**Background**

Laboratories and small coating plants need high vacuum in chambers with a DN 63 port. They want an oil diffusion pump that hangs upright under the chamber and runs for long periods without attention. A rotary pump of 5 m³/h backs it. No separate baffle or trap will be fitted above it.

**Goals**

- Pumping speed of at least 120 l/s for nitrogen at the inlet.
- Ultimate pressure of 1 × 10⁻⁷ mbar or lower.
- Works against a backing pressure of up to 0.5 mbar.
- Holds back its own oil vapour from the chamber.
- Ready within 30 minutes of switching on.
- Needs no more than 100 ml of silicone oil, which can be checked and changed with the pump on the chamber.
- Surfaces fouled by oil can be taken out and washed, and the heater changed, without cutting a permanent joint.

**Constraints**

- Inlet: ISO-K 63, held by four claw clamps. Backing port: KF10.
- Height below the chamber flange: 380 mm at most. Mass: 6 kg at most.
- Supply: 115 V, 500 W at most, fused and interlocked by the installer. Terminals enclosed, body earthed.
- Water: 20 °C, up to 4 bar, 60 l/h at most, through compression fittings on 6 mm tube.
- Atmospheric pressure outside, vacuum inside.
- Flat faces for two optional thermal switches: pump-ready (two M3 screws, 23 mm apart) and cooling-fail (four M3 screws, in opposite pairs 42.7 and 55.3 mm apart).
- Volume: 400 a year. A mid-priced product: cost matters, but comes after clean vacuum.
- The maker is a vacuum-equipment workshop. The volume doesn't pay for press tools or casting moulds. Its tube bender must grip a 9.5 mm straight between tight bends.

# The design

**What the brief comes down to**

The backing pump moves 5 m³/h, or 1.4 l/s. To pass on 120 l/s, the jets must compress the gas about 90 times. All the heat ends up in the water or the room. If the water takes the whole 450 W at 42 l/h, it warms by 450 / (0.0117 × 4186) = 9 K.

The load cases are 1 bar on the outside of the body, 4 bar in the water tube, and oil at 200 to 250 °C.

**Moving the gas**

1. **Two ring jets and an ejector.** The ring jets pump at low pressure. The ejector drives gas into the side arm and holds off the backing pressure. Without it, the second ring jet would have to do that alone. Adding a third ring jet at the same 53 mm spacing would raise the pump from 340 to 393 mm, over the height limit.

2. **Throats.** The top ring is 0.7 mm wide round a 28 mm land, which gives 63 mm². The second is 1.7 mm round 48 mm, 265 mm². The ejector's 6 mm throat has 28 mm². The ports that feed the two rings have 231 and 603 mm², so the throats set the flow.

3. **A bulged body.** The baffle must pass the 70 mm inlet, so it is 69 mm across. A straight body of 73 mm bore would leave about 450 mm² round it. The bulge is 127 mm outside and leaves π(62² − 34.5²) = 8,300 mm², twice the inlet's 3,850 mm², before the baffle's support takes its share. Its 1.5 mm wall, taken as a long cylinder, collapses at 2E/(1 − ν²) × (1.5/127)³ = 0.7 MPa, seven times the load.

**Keeping oil out of the chamber**

4. **A brazed coil, not a jacket.** A jacket would put 4 + 1 = 5 bar on a wall that ideally collapses at 7, and the wall's own seams would part water from vacuum. A 6 × 0.6 mm stainless tube takes 4 bar at 0.4 × 6 / 1.2 = 2 MPa. Nearly seven turns run up the body, closer together low down, where the second jet lands, than on the cone.

5. **A cold cap over the hot one.** An aluminium cap shrouds the top jet. A 69 mm disc on top of it and a cooled ring of 70 mm bore around it block nearly all direct paths to the inlet. The disc and cap conduct through an aluminium rib to a copper block in the bulge. The block's water tube passes unbroken through the wall, so every water joint leaks only to the room.

6. **A condenser in the backing line.** The arm leads up into a 42.4 mm drum with two water loops. The riser is plugged halfway, so gas must leave it, go round the ends of a plate and come back. Oil drains back to the boiler.

**Boiling, returning and changing the oil**

7. **The boiler.** 60 ml over 3,450 mm² stands 17 mm deep, about 12 mm above the feed holes. The stack's foot leaves 0.55 mm to the wall. Oil in that gap stands about 35 mm higher and holds the boiler's estimated 3 mbar. A central tube takes vapour from the middle of the pool to the top jet, after the light ends have boiled off further out.

8. **The heater outside.** An immersed heater would need a vacuum seal in hot oil. A bought 64 mm disc is clamped under the floor on an M8 stud, and one nut frees it. A disc spring keeps about 1.0 kN on it as the clamp beds in.

9. **A stack that lifts out.** Its foot is 69 mm, 0.5 mm a side inside the inlet. One notch straddles the filler's cross tube. In any other position the stack stands 8.5 mm high and the cold cap cannot seat. Hot aluminium outgrows the steel tie rod by 6.5 × 10⁻⁶ × 165 × 180 = 0.2 mm, so a 35 N spring clamps the stages. Another, of 18 N, holds the stack down.

10. **Filler and drain.** A tube beside the boiler shares its oil level. It has a dipstick plug above and a drain plug below, each with an O-ring under a knurled cap.

11. **A guard over the bare wall.** Without it, 74 mm of hot wall between shield and coil could be touched, and so could two places higher up that may reach 135 °C. Two halves of slotted 0.8 mm sheet stand 15 mm off the lower tube. The rear one reaches up past both places and is cut out round the switch plate, which stands before one of them. The slots are 5 mm wide and the gaps at arm and skirt 8 mm, too narrow for a finger. Four stays hold the halves 14 mm below the coil, where the wall is about 14 × 150 / 63 = 33 K warmer than at the coil.

**Making 400 a year**

- **Spun:** shoulder, cone, shield skirt and cup in stainless; jet stages and cold cap in soft 3003 aluminium. Simple formers suffice. Corners get generous radii, and holes come afterwards.
- **Sawn tube, then machined:** lower tube, arm, drum, fractionating tube. Sizes follow stock.
- **Turned:** inlet collar, backing flange, boiler floor, jet cap, ejector, filler parts, sleeves, stays.
- **Milled:** the copper block, then nickel plated.
- **CNC bent:** water tubes, with tight bends of 12 mm (8.5 mm in the copper block's tube) and 9.5 mm grips.
- **Laser cut, some folded or rolled:** terminal box, cover, shield band, guard halves, plates, baffle disc and ring.
- **Material:** welded and brazed steel parts of the body are 304L, low in carbon because they cool slowly in the furnace.
- **Bought:** heater, disc spring, terminal block, gland, O-rings, screws, nuts and washers. The two coil springs are wound to drawing.

**Order of assembly**

1. Weld lower tube, cone, baffle ring, shoulder and collar. Dress the seams that the coil crosses.
2. Slide on the coil. Fit the arm and fuse its end from inside, through the open bottom. Weld in the floor, then skirt, stays, filler and switch plate.
3. Add drum, backing flange, copper block and water tubes. Braze in a vacuum furnace.
4. Skim the heater seat, passivate and leak test.
5. Bolt up the jet stack and lower it through the inlet until its notch drops home.
6. Fit the rib. Its screws lean 25° towards the axis, so a straight key reaches them. Fit spring and cold cap.
7. Screw on both halves of the guard. Fit the heater from below, thread its leads, screw on shield and box, and wire up.
8. Fit plugs and caps.

**Check against the brief**

| Target | Verdict |
|---|---|
| 120 l/s | To be tested; estimate 140 to 150, depending on how much gas the top jet catches |
| 1 × 10⁻⁷ mbar | To be tested; estimate 3 × 10⁻⁸ |
| 0.5 mbar backing | To be tested; estimate 0.6 |
| Holds back oil vapour | To be tested; a sliver of direct sight remains |
| Ready in 30 min | To be tested; estimate 15 to 20 |
| 100 ml of oil, changed in place | Met: 60 ml; about 2 ml stays below the drain bore |
| Washable inside, heater changeable | Met for jets, cold cap, disc and rib: the widest is 69 mm in a 70 mm bore. Missed for the body wall, baffle ring, copper block and the drum's inside, which are welded or brazed and can only be rinsed inside the body, with the pump off the chamber. Before release the buyer must accept that, or sealed flanges on bulge and drum must be worked out and fitted; they would add cost, mass and places to leak. Heater met: with the box open and the leads loosened, three screws free shield and box, and one nut the heater |
| ISO-K 63, KF10, 6 mm tube | Met: 95 mm flange with 70 mm bore; 30 mm flange with 12.2 mm recess; straight 6 mm tube ends |
| 380 mm | Met: 340 mm |
| 6 kg | To be weighed; estimate 4.4 kg |
| 115 V, 500 W | Met: 450 W, 3.9 A |
| Terminals enclosed, body earthed | Met by layout: a screwed cover closes the box, and a steel stay with a toothed washer joins it to the body; earth and insulation tested on each pump |
| 60 l/h, 4 bar | Met: 42 l/h for a 9 K rise; 2 MPa in the tube, which yields at 170 |
| 1 bar outside | Met: 7 bar ideal collapse at the widest shell; the flat floor and drum ends see 15 MPa or less as clamped plates, and 304L yields near 100 MPa at 300 °C |
| Switch faces | Met: two M3 holes 23 mm apart on the end pad; four on the switch plate, in pairs 42.7 and 55.3 mm apart |
| Long running unattended | Not shown; needs an endurance run that tracks oil loss, O-rings and the heater clamp's force |
| Mid price | Not costed; parts, furnace time and labour have to be priced for 400 a year |

**Weak spots**

- At two places the bender's grips hold the coil off the wall by up to 1.6 mm. The wall there may reach an estimated 135 °C. A trial run must show whether the second jet's oil still condenses on it; if not, copper packing must be brazed into the gaps.
- The 3 mm lower tube conducts about 16 × 689 × 10⁻⁶ × 150 / 0.063 = 26 W from boiler to coil.
- The guard takes heat from the wall by radiation and through its stays; how hot it gets has to be tested.
- Away from the switch plate, the coil climbs to 12 mm above the front half's top edge and leaves a gap of up to 16 mm. A fingertip can reach in to wall that is about 12 × 150 / 63 = 29 K warmer than at the coil, and hotter further down. Before release the edge must rise by 7 mm there, beside the drum's water loop, which narrows the gap to 11 mm. The model doesn't have this yet.
- The model doesn't have the sealed flanges on bulge and drum.
- The pump has no cut-out of its own and relies on the installer's interlock.
- The fractionating tube clears the boiler floor by only 1 mm, before tolerances. Those of floor, foot, tie bar and tube must be added up before release, and the tube shortened if it can touch.

design.py (build123d, millimetres) builds the pieces and their assembly, and ends with product, the parts list, where each made piece names the folder of its shop programs. Its other words: bodies: what moves as one, the first standing still; joins: how the copies of a body hold; joints: a tree, each at 0 in the pose drawn; after: joints that move first; holds_by: the pair that keeps a setting, or hand, or load; springs: their two ends; order: each copy with the way it comes from, and how far; show: about six seconds of the product at work; stands: false if it is held, hung or bolted down; mounted: what a wall, door or bench holds; comes_out: pulls right out; yearly: how many are made in a year; spec: the ratings, loads, sizes and flows of such a product; harnesses: wires and cables with their ends, holds and runs, cut to length; fills: oil, gas, sand, potting or vacuum in a vessel, not drawn. Part 1 of 2:

FILE: design.py
"""Water-cooled oil diffusion pump, DN 63, rated 150 l/s: two ring jets and an ejector."""
from math import asin, atan2, ceil, cos, degrees, hypot, radians, sin, sqrt, tan, tau

from build123d import *


EDGE = 0.3  # chamfer on turned edges
BRAZE_GAP = 0.05
WELD_PLAY = 0.25  # across welded fits in raw tube, sheet and drilled holes

# Inlet: ISO-K 63 flange (ISO 1609)
HEIGHT, INLET_D, INLET_T = 340, 95, 12
INLET_BORE, INLET_BORE_L = 70, 17
INLET_LEAD_IN, LIFT_OUT_D = 1, INLET_BORE - 1  # jet stack and baffle disc lift out through the inlet
CLAW_D, CLAW_DEEP = 90, 2  # claw groove
RIM_GROOVE_AT, RIM_GROOVE_W, RIM_GROOVE_DEEP = 4.5, 3, 1.5

# Body
WALL = 1.5
NECK_R, NECK_Z, NECK_BLEND = 40, 318, 10
SHOULDER_TOP, SHOULDER_KNEE, KNEE_BLEND = 301, 289, 8
BULGE_R, SEAM_Z = 63.5, 283.5
CONE_Z, BULGE_Z, BULGE_BLEND = 175, 247, 40
TUBE_D, TUBE_WALL, TUBE_LEAD_IN = 76.1, 3, 4  # stock tube, its wall
TUBE_R, TUBE_BORE = TUBE_D / 2, TUBE_D - 2 * TUBE_WALL
TUBE_Z, LEAD_NOTCH_W, LEAD_NOTCH_H = 6, 25, 13  # the tube's end shrouds the heater
FLOOR_D, FLOOR_Z, GUTTER_Z, HEARTH_Z, HEARTH_PLAY = 73, 22, 25, 26.5, 0.5  # boiler floor
HEATER_SEAT_D, HEATER_SEAT_H = 65, 0.5  # stands clear of the floor's weld and is skimmed flat after brazing
STUD_D, STUD_PITCH, STUD_Z, STUD_THREAD, STUD_POINT = 8, 1.25, 2.5, 9, 1  # takes the heater nut

# Backing line
ARM_Z, ARM_D, ARM_WALL = 131, 20, 1.5
ARM_START, ARM_SOCKET, ARM_COPE_R, PAD_Y = 33.5, 19, 35.2, -121.5
PAD_D, PAD_T, PAD_FLAT, PAD_HOLES = 32, 10, 10.5, 23
PAD_SPIGOT, PAD_THREAD, PAD_DRILL = 2, 5, 6.5
ARM_END = -PAD_Y - PAD_T
DRUM_Y, DRUM_Z, DRUM_D, DRUM_WALL, DRUM_L = -96.5, 165.5, 42.4, 1.6, 73
END_T, END_SPIGOT, END_ROUND = 2, 1.5, 1.5
RISER_D, RISER_SOCKET, RISER_SPIGOT_L = 14, 12, 4
RISER_PORT_D, RISER_PORT_PITCH, RISER_PLUG_L = 8.5, 30, 20  # inside the drum
BAFFLE_L, BAFFLE_HOLE, BAFFLE_W = 50, 14.5, DRUM_D - 2 * DRUM_WALL - WELD_PLAY
KF_Z = 195  # backing flange: KF10 (ISO 2861)
KF_D, KF_RIM, KF_TAPER, KF_RECESS, KF_RECESS_DEEP, KF_BORE = 30, 3, 15, 12.2, 2.5, 10

# Water circuit: 6 mm tube for compression fittings
PIPE_D, PIPE_WALL, PIPE_BEND, FITTING_DEPTH = 6, 0.6, 12, 15
CLAMP_L = 9.5  # the bender's straight between tight bends
COIL_R, COIL_Z = TUBE_R + BRAZE_GAP + PIPE_D / 2, 144.2
CLAMP_BEND = 2 * degrees(atan2(CLAMP_L, COIL_R - PIPE_BEND))
# The close turns start above the arm, and follow the wall onto the cone: angle, radius, pitch and the straight that follows
CLOSE_TURNS = [(220, COIL_R, 1, 0),
               (239, COIL_R, 18.5, CLAMP_L), (CLAMP_BEND, PIPE_BEND, 5, CLAMP_L),  # clamped anew behind the switch plate
               (275, COIL_R, 20, 0),
               (127, 42.2, 19, CLAMP_L), (34.9, PIPE_BEND, 5, CLAMP_L),  # and again on the far side
               (35, 45.4, 23, 0), (90, 45.2, 32, 0), (35, 48, 32, 0)]
# The open turns lie on the cone: bearing of the first point, then the height at each quarter turn
OPEN_BEARING, OPEN_HEIGHTS = 0, [201, 207, 212.5, 217, 225, 231, 237, 245.5, 254, 261, 268, 275.5, 280, 281, 281]
LIFT_R, LIFT_ANGLE, LIFT_RUN, LIFT_BEND, LIFT_END = 71, 52, 16, 20, 13  # the upper end lifts off and crosses to the link
LOOP_X, LOOP_R = 30.5, DRUM_D / 2 + BRAZE_GAP + PIPE_D / 2
LOOP_END, OUTLET_X, OUTLET_Y = 115, 101.5, DRUM_Y + CLAMP_L + PIPE_BEND
PORT_Z, PORT_BEARING, PORT_PITCH = 270, -48, 17
SLEEVE_D, SLEEVE_L, SLEEVE_LAP, SLEEVE_GAP = 9, 8, 3.7, 1
SLEEVE_X = 69  # the port sleeves stand 2 clear of the wall, so that a water joint can leak only to the room
SLEEVE_BORE = PIPE_D + 2 * BRAZE_GAP
INLET_STUB, INLET_RUN = 17.5, 69.5
LINK_TILT, LINK_STUB, LINK_BENDS, LINK_END = 2, 16, [(PIPE_BEND, 104), (40, 52)], 7
HAIRPIN_X = 50
PLATE_D, PLATE_T, PLATE_Z, PLATE_BEARING, PLATE_TILT = 63, 3, 138.5, 9, 6
PLATE_SLOT, PLATE_SLOTS = (25, 5), [(0, 18.5), (0, 4)]
PLATE_HOLES = [(s * u, s * v) for s in (1, -1) for u, v in ((18, 11.5), (27, 6))]
PLATE_RING_D, PLATE_RINGS, SCRIBE_W, SCRIBE_DEEP = 6, [(23, -1), (-23, 1)], 0.2, 0.3

# Jet stack
JET_T, JET_HOLLOW, JET_ROUND, JET_SKIM = 1.5, 3, 4.5, 0.2  # spun sheet, its blends, and the stock on the turned lands
BELL_D, BELL_TOP, LOWER_D, LOWER_NECK_D, LOWER_STEP = LIFT_OUT_D, 96.5, 48, 44, (1, 4.5)
FEED_D, FEED_Z, FEED_HOLES, KEY_W, KEY_H = 5, 29, 5, 8.5, 9
CONE_SEAT_Z, CONE_SEAT_H = 206, 4.5  # the 45 degree seat between the stages
SEAT_L, JET_PLAY, JET_LIP = 3, 0.1, 0.8
JET2_Z, JET2_GAP, JET2_SKIRT, JET2_D, JET2_PORTS, JET2_PORT_D = 190, 1.7, 7, 62, 12, 8
JET1_Z, JET1_GAP, JET1_PLENUM, JET1_SKIRT, JET1_D, JET1_PORTS, JET1_PORT_D = 243, 0.7, 14, 4, 36, 6, 7
JET2_PORT_Z, JET1_PORT_Z = JET2_Z + 9.5, JET1_Z + 10.5
LOWER_TOP, UPPER_TOP = CONE_SEAT_Z + CONE_SEAT_H, JET1_Z + JET1_PLENUM + SEAT_L
UPPER_D, UPPER_NECK_D, UPPER_STEP, LAND_L = 28, 21, (2, 5.5), 5
INNER_D, INNER_WALL, INNER_Z, INNER_TOP, INNER_PLAY = 30, 1, HEARTH_Z + 1, LOWER_TOP + 1, 0.3  # fractionating tube
CAP_TOP, CAP_THREAD, CAP_DRILL, PEG_D, PEG_GAP, VENT_D = 266, 8.5, 10.5, 7.2, 2.5, 1.5
EJECTOR_D, EJECTOR_L, EJECTOR_SEAT, EJECTOR_SEAT_L, EJECTOR_THROAT, EJECTOR_MOUTH = 11.5, 8.5, 10, 5, 6, 10
PRESS, SEAT_TEETH, SEAT_KNURL = 0.08, 30, 0.15
BAR_L, BAR_W, BAR_T = 59, 12, 3
BAR_Z = BELL_TOP - JET_T - BAR_T
ROD_D, ROD_THREAD, ROD_PITCH, ROD_END, ROD_NECK, ROD_RELIEF = 6, 4, 0.7, 7, 2.9, 1.3
SPRING_D, SPRING_WIRE, SPRING_COILS, SPRING_FREE, SPRING_FITTED = 10, 1.2, 6, 18, 14  # holds the stack down with 18 N
ROD_SPRING_D, ROD_SPRING_WIRE, ROD_SPRING_COILS, ROD_SPRING_FREE, ROD_SPRING_FITTED = 11, 1.6, 8, 25, 21  # 35 N at 260 MPa
ROD_SEAT_Z, ROD_WASHER_T = BAR_Z - ROD_SPRING_FITTED, 1
POCKET_D, POCKET_MOUTH, POCKET_DEEP, POCKET_Z = 10.6, 16.6, 3, CAP_TOP + SPRING_FITTED

# Cold cap with its baffle disc, their rib, the water-cooled block and the baffle ring
BLOCK_X, BLOCK_W, BLOCK_T, BLOCK_GROOVE, BLOCK_POCKET, FENCE_X, FENCE_H = 36.5, 42, 11, 6.5, 24, 52, 3
BLOCK_R, BLOCK_TOP = BULGE_R - WALL - BRAZE_GAP, PORT_Z - PIPE_D / 2 + BLOCK_GROOVE
RIB_X, RIB_T = 25.5, 6
RIB_TOP = BLOCK_TOP + RIB_T
RIB_SCREW_X, RIB_SCREW_PITCH, RIB_SCREW_SEAT, RIB_SCREW_LEAN, RIB_SPOT_D = 42, 31, 4, 25, 8
BLOCK_SPOT_D, BLOCK_SPOT_DEEP = 5, 5.7  # square starts for the tap drill, measured from the screw's head
COLD_SCREWS = [(29.5, -6), (29.5, 6)]
COLD_DISC_D, COLD_DISC_T, COLD_D, COLD_T, COLD_ROUND, COLD_LIP, COLD_HOLE = LIFT_OUT_D, 3, 49, 2, 6, 236, 14
KNOB_D, KNOB_H, KNOB_HEAD, KNOB_WAIST_D, KNOB_WAIST_L = 12, 24, 4, 8, 12
KNOB_FLANGE_D, KNOB_Z, KNOB_PROUD = 19, 274, 3
RING_Z, RING_T, RING_D, RING_BORE, RING_ARMS, RING_ARM_W = 258.5, 3, 90, INLET_BORE, 3, 10

# Filler
FILL_R, FILL_BEARING, FILL_D = 68, -28.5, 20
FILL_ENDS, FILL_BARREL, FILL_TAPER = (7, 73.5), (20, 57), (2, 5)
FILL_BORE, FILL_THREAD, FILL_PITCH, FILL_THREAD_L, FILL_NECK = 8, 16, 1, 7, 14.5  # M16 x 1
SEAL_CORD, SEAL_SEAT_D, SEAL_SEAT_DEEP = 2, 13, 1.5  # O-ring 7.5 x 2, stretched onto its plug and squeezed 23%
PLUG_D, PLUG_T, PILOT_D, PILOT_L = 14.6, 2, 7.9, 5
STEM_D, STEM_L, STEM_GROOVE_AT, GROOVE_W, GROOVE_DEEP = 10.5, 15, 6.5, 0.7, 0.4
DIP_D, DIP_L, DIP_MARKS = 4, 33, (27.5, 30)  # 60 and 50 ml, with the oil's creep up the bore
NUT_H, NUT_ROOF, NUT_HOLE, NUT_RELIEF = 13, 2, 11, 2
NUT_THREAD_L = NUT_H - NUT_ROOF - NUT_RELIEF
KNURL_TEETH, KNURL_DEEP = 48, 0.3
CROSS_Z, CROSS_D, CROSS_NOSE, CROSS_BORE, CROSS_START, CROSS_SOCKET = 29.5, 12, 8, 5, 33, 3
CROSS_END = FILL_R - FILL_D / 2 + CROSS_SOCKET

# Heater
HEATER_D, HEATER_T, HEATER_BORE, HEATER_MOUTH, CLAMP_T = 64, 8, 8.6, 11, 4.8
HEATER_Z = FLOOR_Z - HEATER_T
COLD_END_D, COLD_END_Y, COLD_END_Z = 4, -39, HEATER_Z + 2.5
CLAMP_Z = HEATER_Z - CLAMP_T
DISC_D, DISC_BORE, DISC_T, DISC_FITTED = 23, 8.2, 1, 1.3  # 1.7 high when free: presses with 1.2 kN

# Radiation shield
SHIELD_T, SKIRT_T = 0.8, 1
SKIRT_Z, SKIRT_KNEE, SKIRT_R, SKIRT_DROP, SKIRT_BLEND = 67.5, 54, 59.5, 6.5, 6
CUP_R, CUP_RIM_R, CUP_H, CUP_BLEND, CUP_NOTCH, CUP_NOTCH_Z = 54.2, 55.4, 23, 3, 26, 6
BAND_R, BAND_Z, BAND_H, BAND_GAP = 53.5, 2.5, 62, 28  # the gap, in degrees, clears the cross tube
DRAIN_D, DRAIN_R, DRAINS, SHIELD_STAY_BEARINGS, SHIELD_STAY_L = 5, 46, 4, (60, 120), 14.5

# Guard round the bare hot wall, in two halves; the front one goes on over the filler tube and under the water tubes
GUARD_Z, GUARD_FRONT_TOP, GUARD_REAR_TOP, GUARD_SEAM = 75, 135, 196, 0.5
GUARD_STAY_Z, GUARD_STAY_BEARINGS = 127, (60, 120, 240, 300)  # high up, where the wall is coolest
GUARD_PLATE_HOLE, GUARD_ARM_HOLE = PLATE_D + 6, PAD_D + 4
GUARD_SLOT_W, GUARD_SLOT_H, GUARD_SLOTS = 5, 20, 24
GUARD_ROWS = [(90, 0), (150, 60), (180, 60)]  # height of each row of slots, and the bearing past which it starts

# Terminal box; sheet gauges, and the left screw and lead tube
SHEET, FOLD_R = 1, 1
COVER_Y, COVER_Z, COVER_W, COVER_H, COVER_DEEP, LIP, MITRE_GAP = -107, 43.5, 48.4, 81, 44, 8, 0.3
BOX_Y, BOX_W, BOX_H, BOX_DEEP, BOX_T = -67, 46, 77.8, 38, 1.5
STAY_Z, STAY_D, STAY_SLOT, STAY_HOLE, STAY_THREAD, STAY_DRILL = 55, 8, 10, 5, 8, 10
STAY_L = -BOX_Y - TUBE_R
COVER_SCREW_Y, COVER_SCREW_Z, COVER_PILOT, COVER_SLOT = -101, 49.5, 2.3, 3.2
EARTH_Y, EARTH_Z = -85, 61
GLAND_Y, GLAND_Z, GLAND_THREAD, GLAND_HOLE = -85.5, 62.5, 16, 16.3
LEAD_X, LEAD_Z, LEAD_D, LEAD_SPIGOT, LEAD_BORE, LEAD_L, LEAD_NOSE = 10, 14, 10, 8, 5, 12.2, 5
LEAD_CUT, LEAD_LOOP = 130, [(-92, 11), (-101, 25), (-95, 42), (-88, 30), (-82, 21)]  # heater leads
TERMINAL_W, TERMINAL_H, TERMINAL_T, TERMINAL_Z, TERMINAL_SEAT = 36, 18, 15, 40, 6
POLE_PITCH, POLE_HEIGHT = 12, 8
CLEAR = {3: 3.4, 4: 4.5, 6: 6.6}  # clearance holes
DRILL_POINT = 118
WASHER_T, M4_NUT_H, LUG_T = 0.8, 3.2, 0.8
CORE = {3: 2.5, 4: 3.3, 6: 5}  # tap drills

UP = (Align.CENTER, Align.CENTER, Align.MIN)
DOWN = (Align.CENTER, Align.CENTER, Align.MAX)
TO_PORTS = Rot(0, 0, PORT_BEARING)
PORTS = Pos(0, 0, PORT_Z) * TO_PORTS
FILLER = Rot(0, 0, FILL_BEARING) * Pos(FILL_R, 0, 0)


def polar(r, bearing, z=0):
    return Vector(r * cos(radians(bearing)), r * sin(radians(bearing)), z)


def turned(*corners):
    """A solid of revolution through corners (r, z) or (r, z, chamfer)."""
    with BuildPart() as part:
        with BuildSketch(Plane.XZ) as section:
            Polygon(*[c[:2] for c in corners], align=None)
            for r, z, size in (c for c in corners if len(c) == 3):
                chamfer(section.vertices().sort_by_distance((r, z))[0], size)
        revolve(axis=Axis.Z)
    return part.part


def meridian(*corners):
    """A line through corners (r, z), rounded where they are (r, z, radius)."""
    line = Wire.make_polygon([c[:2] for c in corners], close=False)
    for r, z, radius in (c for c in corners if len(c) == 3):
        line = line.fillet_2d(radius, [line.vertices().sort_by_distance((r, z))[0]])
    return line


def spun(outside, thickness):
    """A shell of sheet, from the corners of its outer face."""
    with BuildPart() as part:
        with BuildSketch(Plane.XZ):
            with BuildLine():
                add(meridian(*outside))
                offset(amount=thickness, side=Side.LEFT if outside[-1][1] > outside[0][1] else Side.RIGHT)
            make_face()
        revolve(axis=Axis.Z)
    return part.part


def tube(d, wall, length):
    with BuildPart() as part:
        with BuildSketch():
            Circle(d / 2)
            Circle(d / 2 - wall, mode=Mode.SUBTRACT)
        extrude(amount=length)
    return part.part


def pipe(path):
    """Water tube along a centre line."""
    lengths = []
    for edge in path.order_edges():
        with BuildPart() as part:
            with BuildSketch(Plane(edge @ 0, z_dir=edge % 0)):
                Circle(PIPE_D / 2)
                Circle(PIPE_D / 2 - PIPE_WALL, mode=Mode.SUBTRACT)
            if edge.geom_type == GeomType.LINE:
                extrude(amount=edge.length)
            else:
                axis = Axis(edge.arc_center, (edge @ 0 - edge.arc_center).cross(edge % 0))
                revolve(axis=axis, revolution_arc=degrees(edge.length / edge.radius))
        lengths.append(part.solid())
    return lengths[0].fuse(*lengths[1:], glue=True, tol=1e-4)


def side_holes(d, z, *bearings):
    """Cutters that run outward from the Z axis."""
    return [Solid.make_cylinder(d / 2, BULGE_R, Plane((0, 0, z), z_dir=polar(1, b))) for b in bearings]


def drill_tip(d):
    return d / 2 / tan(radians(DRILL_POINT / 2))


def evenly(count):
    return [(k + 0.5) * 360 / count for k in range(count)]


# ---- Vacuum body

SHOULDER = [(NECK_R, NECK_Z), (NECK_R, SHOULDER_TOP, NECK_BLEND), (BULGE_R, SHOULDER_KNEE, KNEE_BLEND), (BULGE_R, SEAM_Z)]
CONE = [(TUBE_R, CONE_Z), (BULGE_R, BULGE_Z, BULGE_BLEND), (BULGE_R, SEAM_Z)]
CONE_SLOPE = (BULGE_R - TUBE_R) / (BULGE_Z - CONE_Z)


def make_inlet_collar():
    """Counterbored to the neck's wall, and butt welded to it from inside."""
    rim, bore, back, end = INLET_D / 2, INLET_BORE / 2, -INLET_T, NECK_Z - HEIGHT
    root, near, far = rim - RIM_GROOVE_DEEP, RIM_GROOVE_W / 2 - RIM_GROOVE_AT, -RIM_GROOVE_W / 2 - RIM_GROOVE_AT
    with BuildPart() as part:
        add(turned((bore, 0, EDGE), (rim, 0, 0.5), (rim, near, EDGE), (root, near), (root, far), (rim, far, EDGE), (rim, back, 0.5),
                   (NECK_R, back), (NECK_R, end), (NECK_R - WALL, end), (NECK_R - WALL, -INLET_BORE_L),
                   (bore, -INLET_BORE_L, INLET_LEAD_IN)))
        with Locations((0, 0, back)):
            add(tube(CLAW_D, CLAW_D / 2 - NECK_R, CLAW_DEEP), mode=Mode.SUBTRACT)
    return part.part


def make_shoulder():
    return spun(SHOULDER, WALL)


def make_cone():
    with BuildPart() as part:
        add(spun([(TUBE_R - WALL * CONE_SLOPE, CONE_Z - WALL), *CONE[1:]], WALL))
        split(bisect_by=Plane.XY.offset(CONE_Z))
        with BuildSketch(Plane.YZ):
            with Locations((-PORT_PITCH / 2, PORT_Z), (PORT_PITCH / 2, PORT_Z)):
                Circle(SLEEVE_BORE / 2)
        extrude(amount=BULGE_R, mode=Mode.SUBTRACT)
    return part.part


def make_lower_tube():
    """Its mouth continues the cone's inside, to lead the jet stack in."""
    bore, socket = TUBE_BORE / 2, FLOOR_D / 2
    with BuildPart() as part:
        add(turned((socket, TUBE_Z), (TUBE_R, TUBE_Z), (TUBE_R, CONE_Z), (TUBE_R - WALL, CONE_Z), (bore, CONE_Z - TUBE_LEAD_IN),
                   (bore, GUTTER_Z), (socket, GUTTER_Z)))
        add(side_holes(ARM_SOCKET, ARM_Z, -90) + side_holes(CROSS_NOSE + WELD_PLAY, CROSS_Z, FILL_BEARING), mode=Mode.SUBTRACT)
        with Locations((0, -TUBE_R, TUBE_Z)):
            Box(LEAD_NOTCH_W, TUBE_R, LEAD_NOTCH_H, align=UP, mode=Mode.SUBTRACT)
    return part.part


def make_boiler_floor():
    """The raised hearth centres the jet stack; the stud below carries the heater."""
    spigot, hearth, seat = FLOOR_D / 2 - BRAZE_GAP, (BELL_D - HEARTH_PLAY) / 2 - JET_T, HEATER_SEAT_D / 2
    return turned((0, STUD_Z), (STUD_D / 2, STUD_Z, STUD_POINT), (STUD_D / 2, FLOOR_Z), (seat, FLOOR_Z), (seat, FLOOR_Z + HEATER_SEAT_H),
                  (spigot, FLOOR_Z + HEATER_SEAT_H), (spigot, GUTTER_Z), (hearth, GUTTER_Z), (hearth, HEARTH_Z, 0.5), (0, HEARTH_Z))


def make_side_arm():
    """Its shoulder seats on the lower tube. Its end follows the bore, and is fused flush from inside before the floor goes in."""
    r, bore, spigot = ARM_D / 2, ARM_D / 2 - ARM_WALL, ARM_SOCKET / 2 - BRAZE_GAP
    with BuildPart() as part:
        add(turned((bore, ARM_START), (spigot, ARM_START), (spigot, TUBE_R), (r, TUBE_R), (r, ARM_END), (bore, ARM_END)))
        Cylinder(ARM_COPE_R, 2 * ARM_D, rotation=(90, 0, 0), mode=Mode.SUBTRACT)
        add(side_holes(RISER_SOCKET, -DRUM_Y, 90), mode=Mode.SUBTRACT)
    return part.part


def make_end_pad():
    """Closes the arm; its blind M3 holes take the optional pump-ready switch."""
    spigot = (ARM_D - WELD_PLAY) / 2 - ARM_WALL
    with BuildPart() as part:
        add(turned((0, 0), (PAD_D / 2, 0, EDGE), (PAD_D / 2, -PAD_T), (spigot, -PAD_T),
                   (spigot, -PAD_T - PAD_SPIGOT), (0, -PAD_T - PAD_SPIGOT)))
        split(bisect_by=Plane.XZ.offset(-PAD_FLAT))
        with GridLocations(PAD_HOLES, 0, 2, 1):
            CounterBoreHole(CORE[3] / 2, 3 / 2, PAD_THREAD, PAD_DRILL)
    return part.part


def make_drum():
    with BuildPart() as part:
        with Locations(Plane.YZ.offset(-DRUM_L / 2)):
            add(tube(DRUM_D, DRUM_WALL, DRUM_L))
        Hole(RISER_D / 2)
    return part.part


def make_drum_end():
    with BuildPart() as part:
        Cylinder(DRUM_D / 2, END_T, align=UP)
        fillet(part.edges().sort_by(Axis.Z)[-1], END_ROUND)
        Cylinder((DRUM_D - WELD_PLAY) / 2 - DRUM_WALL, END_SPIGOT, align=DOWN)
    return part.part


def make_drum_baffle():
    """Sends the gas past the drum's cooled ends."""
    with BuildPart() as part:
        Box(BAFFLE_L, BAFFLE_W, SHEET, align=UP)
        Hole(BAFFLE_HOLE / 2)
    return part.part


def make_backing_flange():
    """Its neck runs through the drum as the riser, and stands on the arm. Gas leaves it under the baffle and comes back above."""
    rim, neck, spigot = KF_D / 2, RISER_D / 2 - BRAZE_GAP, RISER_SOCKET / 2 - BRAZE_GAP
    back, foot = KF_Z - KF_RIM, ARM_Z + ARM_D / 2
    with BuildPart() as part:
        add(turned((KF_RECESS / 2, KF_Z), (rim, KF_Z, EDGE), (rim, back), (neck, back - (rim - neck) * tan(radians(KF_TAPER))),
                   (neck, foot), (spigot, foot), (spigot, foot - RISER_SPIGOT_L, EDGE), (0, foot - RISER_SPIGOT_L),
                   (0, KF_Z - KF_RECESS_DEEP), (KF_RECESS / 2, KF_Z - KF_RECESS_DEEP)))
        for way, align in ((1, UP), (-1, DOWN)):
            with Locations((0, 0, DRUM_Z + way * RISER_PLUG_L / 2)):
                Cylinder(KF_BORE / 2, DRUM_D, align=align, mode=Mode.SUBTRACT)
            add(side_holes(RISER_PORT_D, DRUM_Z + way * RISER_PORT_PITCH / 2, 0, 180), mode=Mode.SUBTRACT)
    return part.part


# ---- Water circuit

def two_arcs(a, a_way, b, b_way):
    """Two tangent bends that lead from a to b, each end with its heading."""
    chord, both, spread = b - a, a_way + b_way, 2 * (1 - a_way.dot(b_way))
    reach = chord.dot(chord) / (chord.dot(both) + sqrt(chord.dot(both) ** 2 + spread * chord.dot(chord)))
    first = Edge.make_tangent_arc(a, a_way, (a + b + (a_way - b_way) * reach) / 2)
    return [first, Edge.make_tangent_arc(first @ 1, first % 1, b)]


def on_cone(quarters):
    """The middle of the tube where it lies on the cone or its bulge, so many quarter turns into the open turns."""
    k = min(int(quarters), len(OPEN_HEIGHTS) - 2)
    z = OPEN_HEIGHTS[k] + (quarters - k) * (OPEN_HEIGHTS[k + 1] - OPEN_HEIGHTS[k])
    off, secant = COIL_R - TUBE_R, hypot(1, CONE_SLOPE)
    under = max(BULGE_Z + BULGE_BLEND * (secant - 1) / CONE_SLOPE - z, 0)
    if under < (BULGE_BLEND + off) * CONE_SLOPE / secant:
        r = BULGE_R - BULGE_BLEND + sqrt((BULGE_BLEND + off) ** 2 - under ** 2)
    else:
        r = TUBE_R + (z - CONE_Z) * CONE_SLOPE + off * secant
    return polar(r, OPEN_BEARING + 90 * quarters, z)


def link_path():
    with BuildLine() as path:
        last = Line((SLEEVE_X + SLEEVE_GAP / 2, 0), (BULGE_R + LINK_STUB, 0))
        for radius, angle in LINK_BENDS:
            last = JernArc(last @ 1, last % 1, radius, -angle)
        Line(last @ 1, last @ 1 + (last % 1) * LINK_END)
    return PORTS * Pos(0, -PORT_PITCH / 2) * Rot(LINK_TILT, 0, 0) * path.wire()


def coil_turns():
    """The arcs of the close turns, and those of the open turns."""
    point, bearing = polar(COIL_R, -90, COIL_Z), -90
    close = []
    for angle, radius, pitch, straight in CLOSE_TURNS:
        centre, steps = point - polar(radius, bearing), ceil(angle / 50)
        helix = [(centre + polar(radius, bearing + a, pitch * a / 360), polar(radius, bearing + a + 90, pitch / tau).normalized())
                 for a in (angle * k / steps for k in range(steps + 1))]
        if close and close[-1][0] == point:
            helix[0] = point, (close.pop()[1] + helix[0][1]).normalized()
        close += helix
        bearing += angle
        point = helix[-1][0] + polar(straight, bearing + 90)
    close[0] = close[0][0], Vector(1, 0, 0)
    wide = [helix[-1], *((on_cone(k), (on_cone(k + 0.01) - on_cone(k - 0.01)).normalized()) for k in range(len(OPEN_HEIGHTS)))]
    return [[arc for a, b in zip(run, run[1:]) for arc in two_arcs(*a, *b)] for run in (close, wide)]


def coil_path():
    """From the outlet tail round both ends of the drum, then up the body to the link."""
    def loop(x, angle):
        return Vector(x, DRUM_Y + LOOP_R * sin(radians(angle)), DRUM_Z - LOOP_R * cos(radians(angle)))

    turns, link, low = sum(coil_turns(), []), link_path(), DRUM_Z - LOOP_R
    corner = turns[0] @ 0 - (LOOP_X, 0, 0)
    dy, dz = corner.Y - DRUM_Y, corner.Z - DRUM_Z
    rise = degrees(atan2(dz, dy) + asin(LOOP_R / hypot(dy, dz)))
    right, left = loop(LOOP_X, LOOP_END), loop(-LOOP_X, LOOP_END)
    drop = Vector(0, -CLAMP_L - PIPE_BEND).rotate(Axis.X, LOOP_END)
    with BuildLine() as path:
        FilletPolyline((OUTLET_X, OUTLET_Y, low), (LOOP_X, OUTLET_Y, low), loop(LOOP_X, 0), radius=PIPE_BEND)
        ThreePointArc(loop(LOOP_X, 0), loop(LOOP_X, 180), right)
        FilletPolyline(right, right + drop, left + drop, left, radius=PIPE_BEND)
        ThreePointArc(left, loop(-LOOP_X, 180), loop(-LOOP_X, rise))
        FilletPolyline(loop(-LOOP_X, rise), corner, turns[0] @ 0, radius=PIPE_BEND)
        add(turns)
        top = turns[-1] @ 1
        lift = TangentArc(top, top + (LIFT_R, 0, 0) - polar(LIFT_R, LIFT_ANGLE), tangent=turns[-1] % 1)
        FilletPolyline(lift @ 1, lift @ 1 + (lift % 1) * LIFT_RUN, *(link @ 1 + (link % 1) * gap for gap in (LIFT_END, SLEEVE_GAP)),
                       radius=LIFT_BEND)
    return path.wire()


def inlet_path():
    with BuildLine() as path:
        stub = Line((SLEEVE_X + SLEEVE_GAP / 2, PORT_PITCH / 2), (BULGE_R + INLET_STUB, PORT_PITCH / 2))
        bend = JernArc(stub @ 1, stub % 1, PIPE_BEND, -PORT_BEARING)
        Line(bend @ 1, bend @ 1 + (bend % 1) * INLET_RUN)
    return path.wire()


def hairpin_path():
    """One unbroken tube from the air, through wall and cold block, and back to the air."""
    end = SLEEVE_X - SLEEVE_GAP / 2
    with BuildLine() as path:
        leg = Line((end, PORT_PITCH / 2), (HAIRPIN_X, PORT_PITCH / 2))
        bend = JernArc(leg @ 1, leg % 1, PORT_PITCH / 2, 180)
        Line(bend @ 1, (end, -PORT_PITCH / 2))
    return path.wire()


def make_cooling_coil():
    return pipe(coil_path())


def make_water_link():
    return pipe(link_path())


def make_water_inlet():
    return pipe(inlet_path())


def make_water_hairpin():
    return pipe(hairpin_path())


def make_water_sleeve():
    """Two sockets with a stop between them."""
    r, socket, bore, half = SLEEVE_D / 2, SLEEVE_BORE / 2, PIPE_D / 2 - PIPE_WALL, SLEEVE_L / 2
    stop = half - SLEEVE_LAP
    return turned((socket, -half), (r, -half), (r, half, 0.8), (socket, half), (socket, stop), (bore, stop), (bore, -stop), (socket, -stop))


def make_switch_plate():
    """Welded to the coil through its slots; M3 holes take the optional cooling-fail switch."""
    with BuildPart() as part:
        with BuildSketch():
            Circle(PLATE_D / 2)
            with Locations(PLATE_SLOTS):
                SlotOverall(*PLATE_SLOT, mode=Mode.SUBTRACT)
            with Locations(PLATE_HOLES):
                Circle(3 / 2, mode=Mode.SUBTRACT)
        extrude(amount=PLATE_T)
        with Locations([(u, v, PLATE_T - SCRIBE_DEEP) for u, v in PLATE_RINGS]):
            add(tube(PLATE_RING_D + SCRIBE_W, SCRIBE_W, SCRIBE_DEEP), mode=Mode.SUBTRACT)
    return part.part


# ---- Cooled baffle

RIB_SCREWS = [Pos(RIB_SCREW_X, s * RIB_SCREW_PITCH / 2, RIB_SCREW_SEAT) * Rot(0, -RIB_SCREW_LEAN, 0) for s in (-1, 1)]
COLD_CAP = [(COLD_HOLE / 2, RIB_TOP), (COLD_D / 2, RIB_TOP, COLD_ROUND), (COLD_D / 2, COLD_LIP)]


def make_cold_block():
    """Threaded on the hairpin and brazed to it and to the wall, back in the bulge so that the jet stack lifts straight out."""
    with BuildPart() as part:
        with BuildSketch(Plane.XY.offset(FENCE_H)):
            Circle(BLOCK_R)
            with Locations((BLOCK_X, 0)):
                Rectangle(BLOCK_R, BLOCK_W, align=(Align.MIN, Align.CENTER), mode=Mode.INTERSECT)
        extrude(amount=-FENCE_H - BLOCK_T)
        with Locations((FENCE_X, 0)):
            Box(FENCE_X, BLOCK_W, FENCE_H, align=(Align.MAX, Align.CENTER, Align.MIN), mode=Mode.SUBTRACT)
        with BuildSketch() as pocket:
            Rectangle(FENCE_X, BLOCK_POCKET, align=(Align.MIN, Align.CENTER))
            SlotCenterPoint((BULGE_R, 0), (HAIRPIN_X, 0), PORT_PITCH - PIPE_D, mode=Mode.SUBTRACT)
            fillet(pocket.vertices().group_by(Axis.X)[-1], 2)
        extrude(amount=-BLOCK_GROOVE, mode=Mode.SUBTRACT)
        with BuildSketch(Plane.YZ.offset(HAIRPIN_X)):
            with Locations([(s * PORT_PITCH / 2, PORT_Z - BLOCK_TOP) for s in (1, -1)]):
                Circle(SLEEVE_BORE / 2)
        extrude(amount=BLOCK_R, mode=Mode.SUBTRACT)
        with Locations(RIB_SCREWS):
            CounterBoreHole(4 / 2, BLOCK_SPOT_D / 2, BLOCK_SPOT_DEEP)
    return part.part


def make_cold_rib():
    """Carries and cools the cold cap. Its screws lean toward the inlet, for a straight key, and draw it against the block's fence."""
    with BuildPart() as part:
        with BuildSketch():
            with Locations(((RIB_X + FENCE_X) / 2, 0)):
                RectangleRounded(FENCE_X - RIB_X, BLOCK_W, 3)
        extrude(amount=RIB_T)
        with Locations(RIB_SCREWS):
            Hole(CLEAR[4] / 2)
            Cylinder(RIB_SPOT_D / 2, RIB_T, align=UP, mode=Mode.SUBTRACT)
        with Locations(COLD_SCREWS):
            Hole(4 / 2)
    return part.part


def make_cold_cap():
    """Shrouds the top jet."""
    return spun(COLD_CAP, COLD_T)


def make_baffle_disc():
    """Lies under the inlet, and leads the cold cap's heat to the rib."""
    with BuildPart() as part:
        Cylinder(COLD_DISC_D / 2, COLD_DISC_T, align=UP)
        Hole(COLD_HOLE / 2)
        with Locations(COLD_SCREWS):
            Hole(CLEAR[4] / 2)
    return part.part


def make_spring_seat():
    """Centres the cold cap on the baffle disc. They are lowered by its knob, and its funnel finds the spring."""
    top, roof, shank = RIB_TOP + COLD_DISC_T, RIB_TOP - COLD_T, (COLD_HOLE - WELD_PLAY) / 2
    with BuildPart() as part:
        add(turned((0, top + KNOB_H), (KNOB_D / 2, top + KNOB_H, 1), (KNOB_D / 2, top + KNOB_PROUD), (shank, top + KNOB_PROUD, 0.5),
                   (shank, roof), (KNOB_FLANGE_D / 2, roof), (KNOB_FLANGE_D / 2, KNOB_Z), (POCKET_MOUTH / 2, KNOB_Z),
                   (POCKET_D / 2, POCKET_Z - POCKET_DEEP), (POCKET_D / 2, POCKET_Z), (0, POCKET_Z)))
        with Locations((0, 0, top + KNOB_H - KNOB_HEAD - KNOB_WAIST_L)):
            add(tube(KNOB_D, (KNOB_D - KNOB_WAIST_D) / 2, KNOB_WAIST_L), mode=Mode.SUBTRACT)
    return part.part


def make_baffle_ring():
    """Hides the top jet's plume from what looks past the cold cap's brim; its arms lead to the cooled wall."""
    with BuildPart() as part:
        with BuildSketch() as outline:
            Circle(RING_D / 2)
            with PolarLocations(BULGE_R / 2, RING_ARMS, start_angle=180):
                Rectangle(BULGE_R, RING_ARM_W)
            fillet(outline.vertices().sort_by_distance((0, 0))[:2 * RING_ARMS], RING_T)
            Circle(BULGE_R - WALL - WELD_PLAY / 2, mode=Mode.INTERSECT)
            Circle(RING_BORE / 2, mode=Mode.SUBTRACT)
        extrude(amount=RING_T)
    return part.part


# ---- Jet stack

FEED_BEARINGS = [FILL_BEARING + 360 * (k + 1) / (FEED_HOLES + 1) for k in range(FEED_HOLES)]
LOWER_STAGE = [((INNER_D + INNER_PLAY) / 2, LOWER_TOP), (LOWER_NECK_D / 2 - CONE_SEAT_H, LOWER_TOP, JET_ROUND),
               (LOWER_NECK_D / 2, CONE_SEAT_Z, JET_ROUND), (LOWER_NECK_D / 2, JET2_Z + LOWER_STEP[1], JET_HOLLOW),
               (LOWER_D / 2, JET2_Z + LOWER_STEP[0], JET_ROUND), (LOWER_D / 2, BELL_TOP, JET_HOLLOW),
               (BELL_D / 2, BELL_TOP, JET_ROUND), (BELL_D / 2, GUTTER_Z)]
SPUN_NECK_R, SPUN_UPPER_R, PLENUM_R = UPPER_NECK_D / 2 + JET_SKIM, UPPER_D / 2 + JET_SKIM, LOWER_D / 2 + JET2_GAP + JET_T
UPPER_APEX = CONE_SEAT_Z + LOWER_NECK_D / 2 + JET_T * sqrt(2)
UPPER_STAGE = [(SPUN_NECK_R, UPPER_TOP), (SPUN_NECK_R, JET1_Z + UPPER_STEP[1], JET_HOLLOW), (SPUN_UPPER_R, JET1_Z + UPPER_STEP[0], JET_ROUND),
               (SPUN_UPPER_R, UPPER_APEX - SPUN_UPPER_R, JET_HOLLOW), (PLENUM_R, UPPER_APEX - PLENUM_R, JET_ROUND),
               (PLENUM_R, JET2_Z - 1, JET_HOLLOW), (JET2_D / 2, JET2_Z - JET2_SKIRT)]


def make_lower_stage():
    """Oil stands 35 mm above its level in the gap round the foot, and so holds the boiler's 3 mbar; it returns through the feed holes.
    The rim's only notch straddles the cross tube, so the stage seats only with its ejector facing the arm."""
    with BuildPart() as part:
        add(spun(LOWER_STAGE, JET_T))
        add(side_holes(JET2_PORT_D, JET2_PORT_Z, *evenly(JET2_PORTS)), mode=Mode.SUBTRACT)
        add(side_holes(EJECTOR_SEAT, ARM_Z, -90) + side_holes(FEED_D, FEED_Z, *FEED_BEARINGS), mode=Mode.SUBTRACT)
        with Locations(Rot(0, 0, FILL_BEARING) * Pos(BELL_D / 2, 0, GUTTER_Z)):
            Box(4 * JET_T, KEY_W, KEY_H, align=UP, mode=Mode.SUBTRACT)
    return part.part


def make_fractionating_tube():
    """Feeds the top jet from the middle of the boiler, which the oil reaches under its rim once the light ends have boiled off."""
    with BuildPart() as part:
        with Locations((0, 0, INNER_Z)):
            add(tube(INNER_D, INNER_WALL, INNER_TOP - INNER_Z))
        with BuildSketch(Plane.YZ):
            with Locations((0, BAR_Z + (BAR_T - INNER_PLAY) / 2)):
                SlotCenterToCenter(BAR_W, BAR_T + INNER_PLAY)
        extrude(amount=INNER_D, both=True, mode=Mode.SUBTRACT)
    return part.part


def make_upper_stage():
    """Its skirt turns the second jet onto the cooled wall above the arm. Two turned lands centre the jet cap and form the first throat."""
    spigot, seat, land = (UPPER_NECK_D - JET_PLAY) / 2, UPPER_TOP - LAND_L, JET1_Z - LAND_L
    with BuildPart() as part:
        add(spun(UPPER_STAGE, JET_T))
        add(turned((spigot, UPPER_TOP), (spigot, seat), (UPPER_D / 2, seat), (UPPER_D / 2, land), (PLENUM_R, land), (PLENUM_R, UPPER_TOP)),
            mode=Mode.SUBTRACT)
        chamfer(part.faces().sort_by(Axis.Z)[-1].outer_wire().edges(), EDGE)
        add(side_holes(JET1_PORT_D, JET1_PORT_Z, *evenly(JET1_PORTS)), mode=Mode.SUBTRACT)
    return part.part


def make_jet_cap():
    """Its peg guides the spring, vents the tapped hole, and keeps the cold cap off its seat if the stack is not home."""
    r, throat, lip, roof = JET1_D / 2, UPPER_D / 2 + JET1_GAP, JET1_Z - JET1_SKIRT, JET1_Z + JET1_PLENUM
    peg, thread, drilled = POCKET_Z - PEG_GAP, UPPER_TOP + CAP_THREAD, UPPER_TOP + CAP_DRILL
    return turned((r, lip), (r, UPPER_TOP), (SPRING_D / 2 + 3, CAP_TOP), (PEG_D / 2, CAP_TOP), (PEG_D / 2, peg, 1), (VENT_D / 2, peg),
                  (VENT_D / 2, drilled + drill_tip(CORE[4] - VENT_D)), (CORE[4] / 2, drilled), (CORE[4] / 2, thread),
                  (ROD_THREAD / 2, thread), (ROD_THREAD / 2, UPPER_TOP), (UPPER_NECK_D / 2, UPPER_TOP), (UPPER_NECK_D / 2, roof),
                  (throat, roof), (throat, JET1_Z - 1), (r - JET_LIP, lip))


def make_ejector():
    """Pressed into the lower stage by its knurled seat."""
    seat, throat = (EJECTOR_SEAT + PRESS) / 2, EJECTOR_THROAT / 2
    with BuildPart() as part:
        add(turned((throat, -EJECTOR_SEAT_L), (seat, -EJECTOR_SEAT_L, 0.5), (seat, 0), (EJECTOR_D / 2, 0),
                   (EJECTOR_D / 2, EJECTOR_L), (EJECTOR_MOUTH / 2, EJECTOR_L), (throat, 0)))
        with BuildSketch():
            with PolarLocations(seat, SEAT_TEETH, start_angle=180 / SEAT_TEETH):
                RegularPolygon(SEAT_KNURL, 4)
        extrude(amount=-EJECTOR_SEAT_L, mode=Mode.SUBTRACT)
    return part.part


def make_tie_bar():
    """Lies under the lower stage's shoulder, and carries the fractionating tube."""
    with BuildPart() as part:
        with BuildSketch():
            RectangleRounded(BAR_L, BAR_W, 2)
            Circle(CLEAR[ROD_D] / 2, mode=Mode.SUBTRACT)
        extrude(amount=BAR_T)
    return part.part


def make_tie_rod():
    """Jet cap and nut are both tightened against its shoulders, which set the rod spring's length."""
    def end(z, way):
        return [(ROD_D / 2, z), (ROD_NECK / 2, z), (ROD_NECK / 2, z + way * ROD_RELIEF), (ROD_THREAD / 2, z + way * ROD_RELIEF),
                (ROD_THREAD / 2, z + way * ROD_END, 0.5), (0, z + way * ROD_END)]

    return turned(*end(ROD_SEAT_Z, -1)[::-1], *end(UPPER_TOP, 1))


def make_rod_spring():
    """Clamps the stages, and gives as the hot aluminium outgrows the rod."""
    return tube(ROD_SPRING_D, ROD_SPRING_WIRE, ROD_SPRING_FITTED)


def make_spring():
    return tube(SPRING_D, SPRING_WIRE, SPRING_FITTED)


# ---- Filler and drain

def make_cross_tube():
    """Carries the filler; welded to the boiler at its shoulder."""
    r, nose, bore = CROSS_D / 2, CROSS_NOSE / 2, CROSS_BORE / 2
    return turned((bore, CROSS_START), (nose, CROSS_START, EDGE), (nose, TUBE_R), (r, TUBE_R), (r, CROSS_END), (bore, CROSS_END))


def make_filler_tube():
    def end(k, way):
        z, neck = FILL_ENDS[k], FILL_NECK / 2
        return [(FILL_BORE / 2, z + way * SEAL_SEAT_DEEP), (SEAL_SEAT_D / 2, z + way * SEAL_SEAT_DEEP), (SEAL_SEAT_D / 2, z),
                (FILL_THREAD / 2, z, 0.6), (FILL_THREAD / 2, z + way * FILL_THREAD_L), (neck, z + way * FILL_THREAD_L),
                (neck, FILL_BARREL[k] - way * FILL_TAPER[k]), (FILL_D / 2, FILL_BARREL[k])]

    with BuildPart() as part:
        add(turned(*end(0, 1), *end(1, -1)[::-1]))
        with Locations(Plane((-FILL_D / 2, 0, CROSS_Z), z_dir=(-1, 0, 0))):
            socket, bore = (CROSS_D + WELD_PLAY) / 2, CROSS_BORE / 2
            add(turned((0, 0), (socket, 0), (socket, -CROSS_SOCKET), (bore, -CROSS_SOCKET - drill_tip(2 * (socket - bore))),
                       (bore, -FILL_D / 2), (0, -FILL_D / 2)), mode=Mode.SUBTRACT)
    return part.part


def make_drain_plug():
    return turned((0, PLUG_T), (PLUG_D / 2, PLUG_T), (PLUG_D / 2, 0), (PILOT_D / 2, 0), (PILOT_D / 2, -PILOT_L, 0.5), (0, -PILOT_L))


def make_dipstick():
    with BuildPart() as part:
        add(make_drain_plug())
        Cylinder(STEM_D / 2, PLUG_T + STEM_L, align=UP)
        Cylinder(DIP_D / 2, DIP_L, align=DOWN)
        rims = part.edges().filter_by(GeomType.CIRCLE).sort_by(Axis.Z)
        chamfer([rims[0], rims[-1]], EDGE)
        with Locations((0, 0, PLUG_T + STEM_GROOVE_AT)):
            add(tube(STEM_D, GROOVE_DEEP, GROOVE_W), mode=Mode.SUBTRACT)
        with Locations([(0, 0, -mark) for mark in DIP_MARKS]):
            add(tube(DIP_D, GROOVE_DEEP, GROOVE_W), mode=Mode.SUBTRACT)
    return part.part


def make_knurled_cap():
    r, mouth = FILL_D / 2, NUT_ROOF - NUT_H
    with BuildPart() as part:
        add(turned((NUT_HOLE / 2, 0), (NUT_HOLE / 2, NUT_ROOF), (r, NUT_ROOF, 0.5), (r, mouth, 0.5),
                   (FILL_THREAD / 2, mouth), (FILL_THREAD / 2, 0)))
        with BuildSketch(Plane.XY.offset(mouth)):
            with PolarLocations(r, KNURL_TEETH, start_angle=180 / KNURL_TEETH):
                RegularPolygon(KNURL_DEEP, 4)
        extrude(amount=NUT_H, mode=Mode.SUBTRACT)
    return part.part


# ---- Heater clamp and radiation shield

SKIRT = [(TUBE_R + WELD_PLAY / 2, 0), (SKIRT_KNEE, 0, SKIRT_BLEND), (SKIRT_R, -SKIRT_DROP)]
CUP = [(DRAIN_D / 2, 0), (CUP_R, 0, CUP_BLEND), (CUP_RIM_R, CUP_H)]
LEADS = [(-LEAD_X, LEAD_Z), (LEAD_X, LEAD_Z)]
LEAD_BEARINGS = [270 + degrees(asin(x / BAND_R)) for x, _ in LEADS]


def make_clamp_plate():
    """Ground flat toward the heater."""
    return tube(HEATER_D, (HEATER_D - HEATER_BORE) / 2, CLAMP_T)


def make_shield_skirt():
    return spun(SKIRT, SKIRT_T)


def make_shield_cup():
    """Hangs clear of the heater's clamp; water and spilt oil run out through its floor."""
    with BuildPart() as part:
        add(spun(CUP, SHIELD_T))
        with Locations([polar(DRAIN_R, b) for b in evenly(DRAINS)]):
            Hole(DRAIN_D / 2)
        with Locations(Rot(0, 0, FILL_BEARING) * Pos(CUP_R, 0, CUP_NOTCH_Z)):
            Box(CUP_NOTCH, CUP_NOTCH, CUP_H, align=UP, mode=Mode.SUBTRACT)
        with BuildSketch(Plane.XZ):
            with Locations(LEADS):
                Circle(LEAD_SPIGOT / 2)
        extrude(amount=-BOX_Y, mode=Mode.SUBTRACT)
    return part.part

def make_shield_band():
    """Carries the cup on the two shield stays; its top edge runs free under the skirt."""
    with BuildPart() as part:
        with BuildSketch(Plane.XZ.rotated((0, 0, FILL_BEARING + BAND_GAP / 2))):
            with Locations((BAND_R, BAND_Z)):
                Rectangle(SHIELD_T, BAND_H, align=(Align.MAX, Align.MIN))
        revolve(axis=Axis.Z, revolution_arc=360 - BAND_GAP)
        add(side_holes(LEAD_D, LEAD_Z, *LEAD_BEARINGS) + side_holes(STAY_HOLE, STAY_Z, *SHIELD_STAY_BEARINGS), mode=Mode.SUBTRACT)
        with BuildSketch(Plane.XZ):
            SlotCenterPoint((0, SKIRT_Z), (0, STAY_Z), STAY_SLOT)
        extrude(amount=-BOX_Y, mode=Mode.SUBTRACT)
    return part.part


def stay(length):
    return turned((0, -length), (STAY_D / 2, -length), (STAY_D / 2, 0, EDGE), (4 / 2, 0), (4 / 2, -STAY_THREAD),
                  (CORE[4] / 2, -STAY_THREAD), (CORE[4] / 2, -STAY_DRILL), (0, -STAY_DRILL - drill_tip(CORE[4])))


def make_shield_stay():
    return stay(SHIELD_STAY_L)


def guard(top, side):
    """Half of the guard, on that side of the seam. It clears the switch plate, and the end pad passes through its cut-out."""
    with BuildPart() as part:
        with Locations((0, 0, GUARD_Z)):
            add(tube(2 * BAND_R, SHIELD_T, top - GUARD_Z))
        split(bisect_by=side.offset(GUARD_SEAM))
        add(side_holes(GUARD_PLATE_HOLE, PLATE_Z, PLATE_BEARING) + side_holes(GUARD_ARM_HOLE, ARM_Z, -90)
            + side_holes(STAY_HOLE, GUARD_STAY_Z, *GUARD_STAY_BEARINGS), mode=Mode.SUBTRACT)
        with Locations([Rot(0, 0, b) * Pos(BAND_R, 0, z) for z, start in GUARD_ROWS for b in evenly(GUARD_SLOTS) if b > start]):
            Box(4 * SHIELD_T, GUARD_SLOT_W, GUARD_SLOT_H, mode=Mode.SUBTRACT)
    return part.part


def make_front_guard():
    return guard(GUARD_FRONT_TOP, Plane.XZ)


def make_rear_guard():
    """Reaches up past the two places where the coil stands off the wall."""
    return guard(GUARD_REAR_TOP, Plane.ZX)


# ---- Terminal box

TERMINAL_SCREWS = [(-POLE_PITCH / 2, TERMINAL_Z), (POLE_PITCH / 2, TERMINAL_Z)]


def make_lead_tube():
    """Carries the box on the cup, and one heater lead."""
    r, spigot, bore, nose = LEAD_D / 2, (LEAD_SPIGOT - WELD_PLAY) / 2, LEAD_BORE / 2, LEAD_L + LEAD_NOSE
    return turned((bore, -2 * SHEET, 0.5), (spigot, -2 * SHEET), (spigot, 0), (r, 0), (r, LEAD_L), (spigot, LEAD_L),
                  (spigot, nose), (bore, nose, 0.5))


def make_box_stay():
    """Holds the top of the box, and earths the pump's body to it."""
    return stay(STAY_L)


def channel(width, depth, length, sheet):
    """Folded sheet along Y: the web lies on z = 0 and both flanges stand up."""
    with BuildPart() as part:
        with BuildSketch(Plane.XZ):
            with BuildLine():
                FilletPolyline((-width / 2, depth), (-width / 2, 0), (width / 2, 0), (width / 2, depth), radius=2 * sheet)
                offset(amount=sheet, side=Side.LEFT)
            make_face()
        extrude(amount=length / 2, both=True)
    return part.part


def make_terminal_box():
    with BuildPart() as part:
        with Locations(Pos(0, BOX_Y, COVER_Z) * Rot(90, 0, 0)):
            add(channel(BOX_W, BOX_DEEP, BOX_H, BOX_T))
        with BuildSketch(Plane.XZ.offset(-BOX_Y)):
            with Locations(LEADS):
                Circle(LEAD_SPIGOT / 2)
            with Locations(TERMINAL_SCREWS):
                Circle(CLEAR[3] / 2)
            with Locations((0, STAY_Z)):
                Circle(STAY_HOLE / 2)
        extrude(amount=BOX_T, mode=Mode.SUBTRACT)
        for side, place, d in ((1, (EARTH_Y, EARTH_Z), CLEAR[4]), (-1, (GLAND_Y, GLAND_Z), GLAND_HOLE)):
            with BuildSketch(Plane.YZ):
                with Locations(place):
                    Circle(d / 2)
                with Locations((COVER_SCREW_Y, COVER_SCREW_Z)):
                    Circle(COVER_PILOT / 2)
            extrude(amount=side * BOX_W, mode=Mode.SUBTRACT)
    return part.part


def mitred(length):
    """One side of the cover with its lips, cut back for the corner at y = 0."""
    fold = FOLD_R + SHEET
    with BuildPart() as part:
        add(channel(COVER_W, LIP, 2 * length, SHEET))
        with BuildSketch(Plane.YZ):
            Polygon((-length, 0), (-fold - MITRE_GAP, 0), (-fold - MITRE_GAP, fold), (-LIP - MITRE_GAP, LIP), (-length, LIP), align=None)
        extrude(amount=COVER_W, both=True, mode=Mode.INTERSECT)
    return part.part


def make_box_cover():
    """Front, top and bottom in one, with mitred lips; the front lies on z = 0."""
    fold, half = FOLD_R + SHEET, COVER_H / 2
    start = fold + MITRE_GAP
    with BuildPart() as part:
        with Locations((0, half)):
            add(mitred(half))
        with Locations(Plane((0, half, 0), x_dir=(-1, 0, 0), z_dir=(0, -1, 0))):
            add(mitred(COVER_DEEP))
        with BuildSketch(Plane.YZ):
            with BuildLine():
                FilletPolyline((half - start, 0), (half, 0), (half, start), radius=fold)
                offset(amount=SHEET, side=Side.LEFT)
            make_face()
        extrude(amount=COVER_W / 2 - fold - SHEET / 2, both=True)
        mirror(about=Plane.XZ)
        with BuildSketch(Plane.YZ):
            SlotCenterPoint((COVER_SCREW_Z - COVER_Z, LIP), (COVER_SCREW_Z - COVER_Z, COVER_SCREW_Y - COVER_Y), COVER_SLOT)
        extrude(amount=COVER_W, both=True, mode=Mode.SUBTRACT)
    return part.part


# ---- Bought parts

def make_heater():
    """Its two cold ends lie in the lower tube's notch: they keep it from turning, and bring the leads out."""
    with BuildPart() as part:
        Cylinder(HEATER_D / 2, HEATER_T, align=UP)
        with BuildSketch(Plane.XZ):
            with Locations([(x, COLD_END_Z - HEATER_Z) for x, _ in LEADS]):
                Circle(COLD_END_D / 2)
        extrude(amount=-COLD_END_Y)
        with Locations((0, 0, HEATER_T)):
            CounterSinkHole(HEATER_BORE / 2, HEATER_MOUTH / 2, counter_sink_angle=90)
    return part.part


def make_disc_spring():
    """Keeps the heater pressed on the floor as the clamp heats and beds in."""
    r, bore, land = DISC_D / 2, DISC_BORE / 2, 0.5
    return turned((r - land, 0), (r, 0), (r, DISC_T), (bore + land, DISC_FITTED), (bore, DISC_FITTED), (bore, DISC_FITTED - DISC_T))


def make_terminal_block():
    with BuildPart() as part:
        Box(TERMINAL_W, TERMINAL_H, TERMINAL_T, align=UP)
        with Locations((0, 0, TERMINAL_T)):
            with GridLocations(POLE_PITCH, 0, 2, 1):
                CounterBoreHole(CLEAR[3] / 2, 3.2, TERMINAL_T - TERMINAL_SEAT)
            with GridLocations(POLE_PITCH, 10, 3, 2):
                Hole(2, 3)
        for side in (1, -1):
            with Locations([Plane((k * POLE_PITCH, side * TERMINAL_H / 2, POLE_HEIGHT), z_dir=(0, side, 0)) for k in (-1, 0, 1)]):
                Hole(1.8, 2)
    return part.part
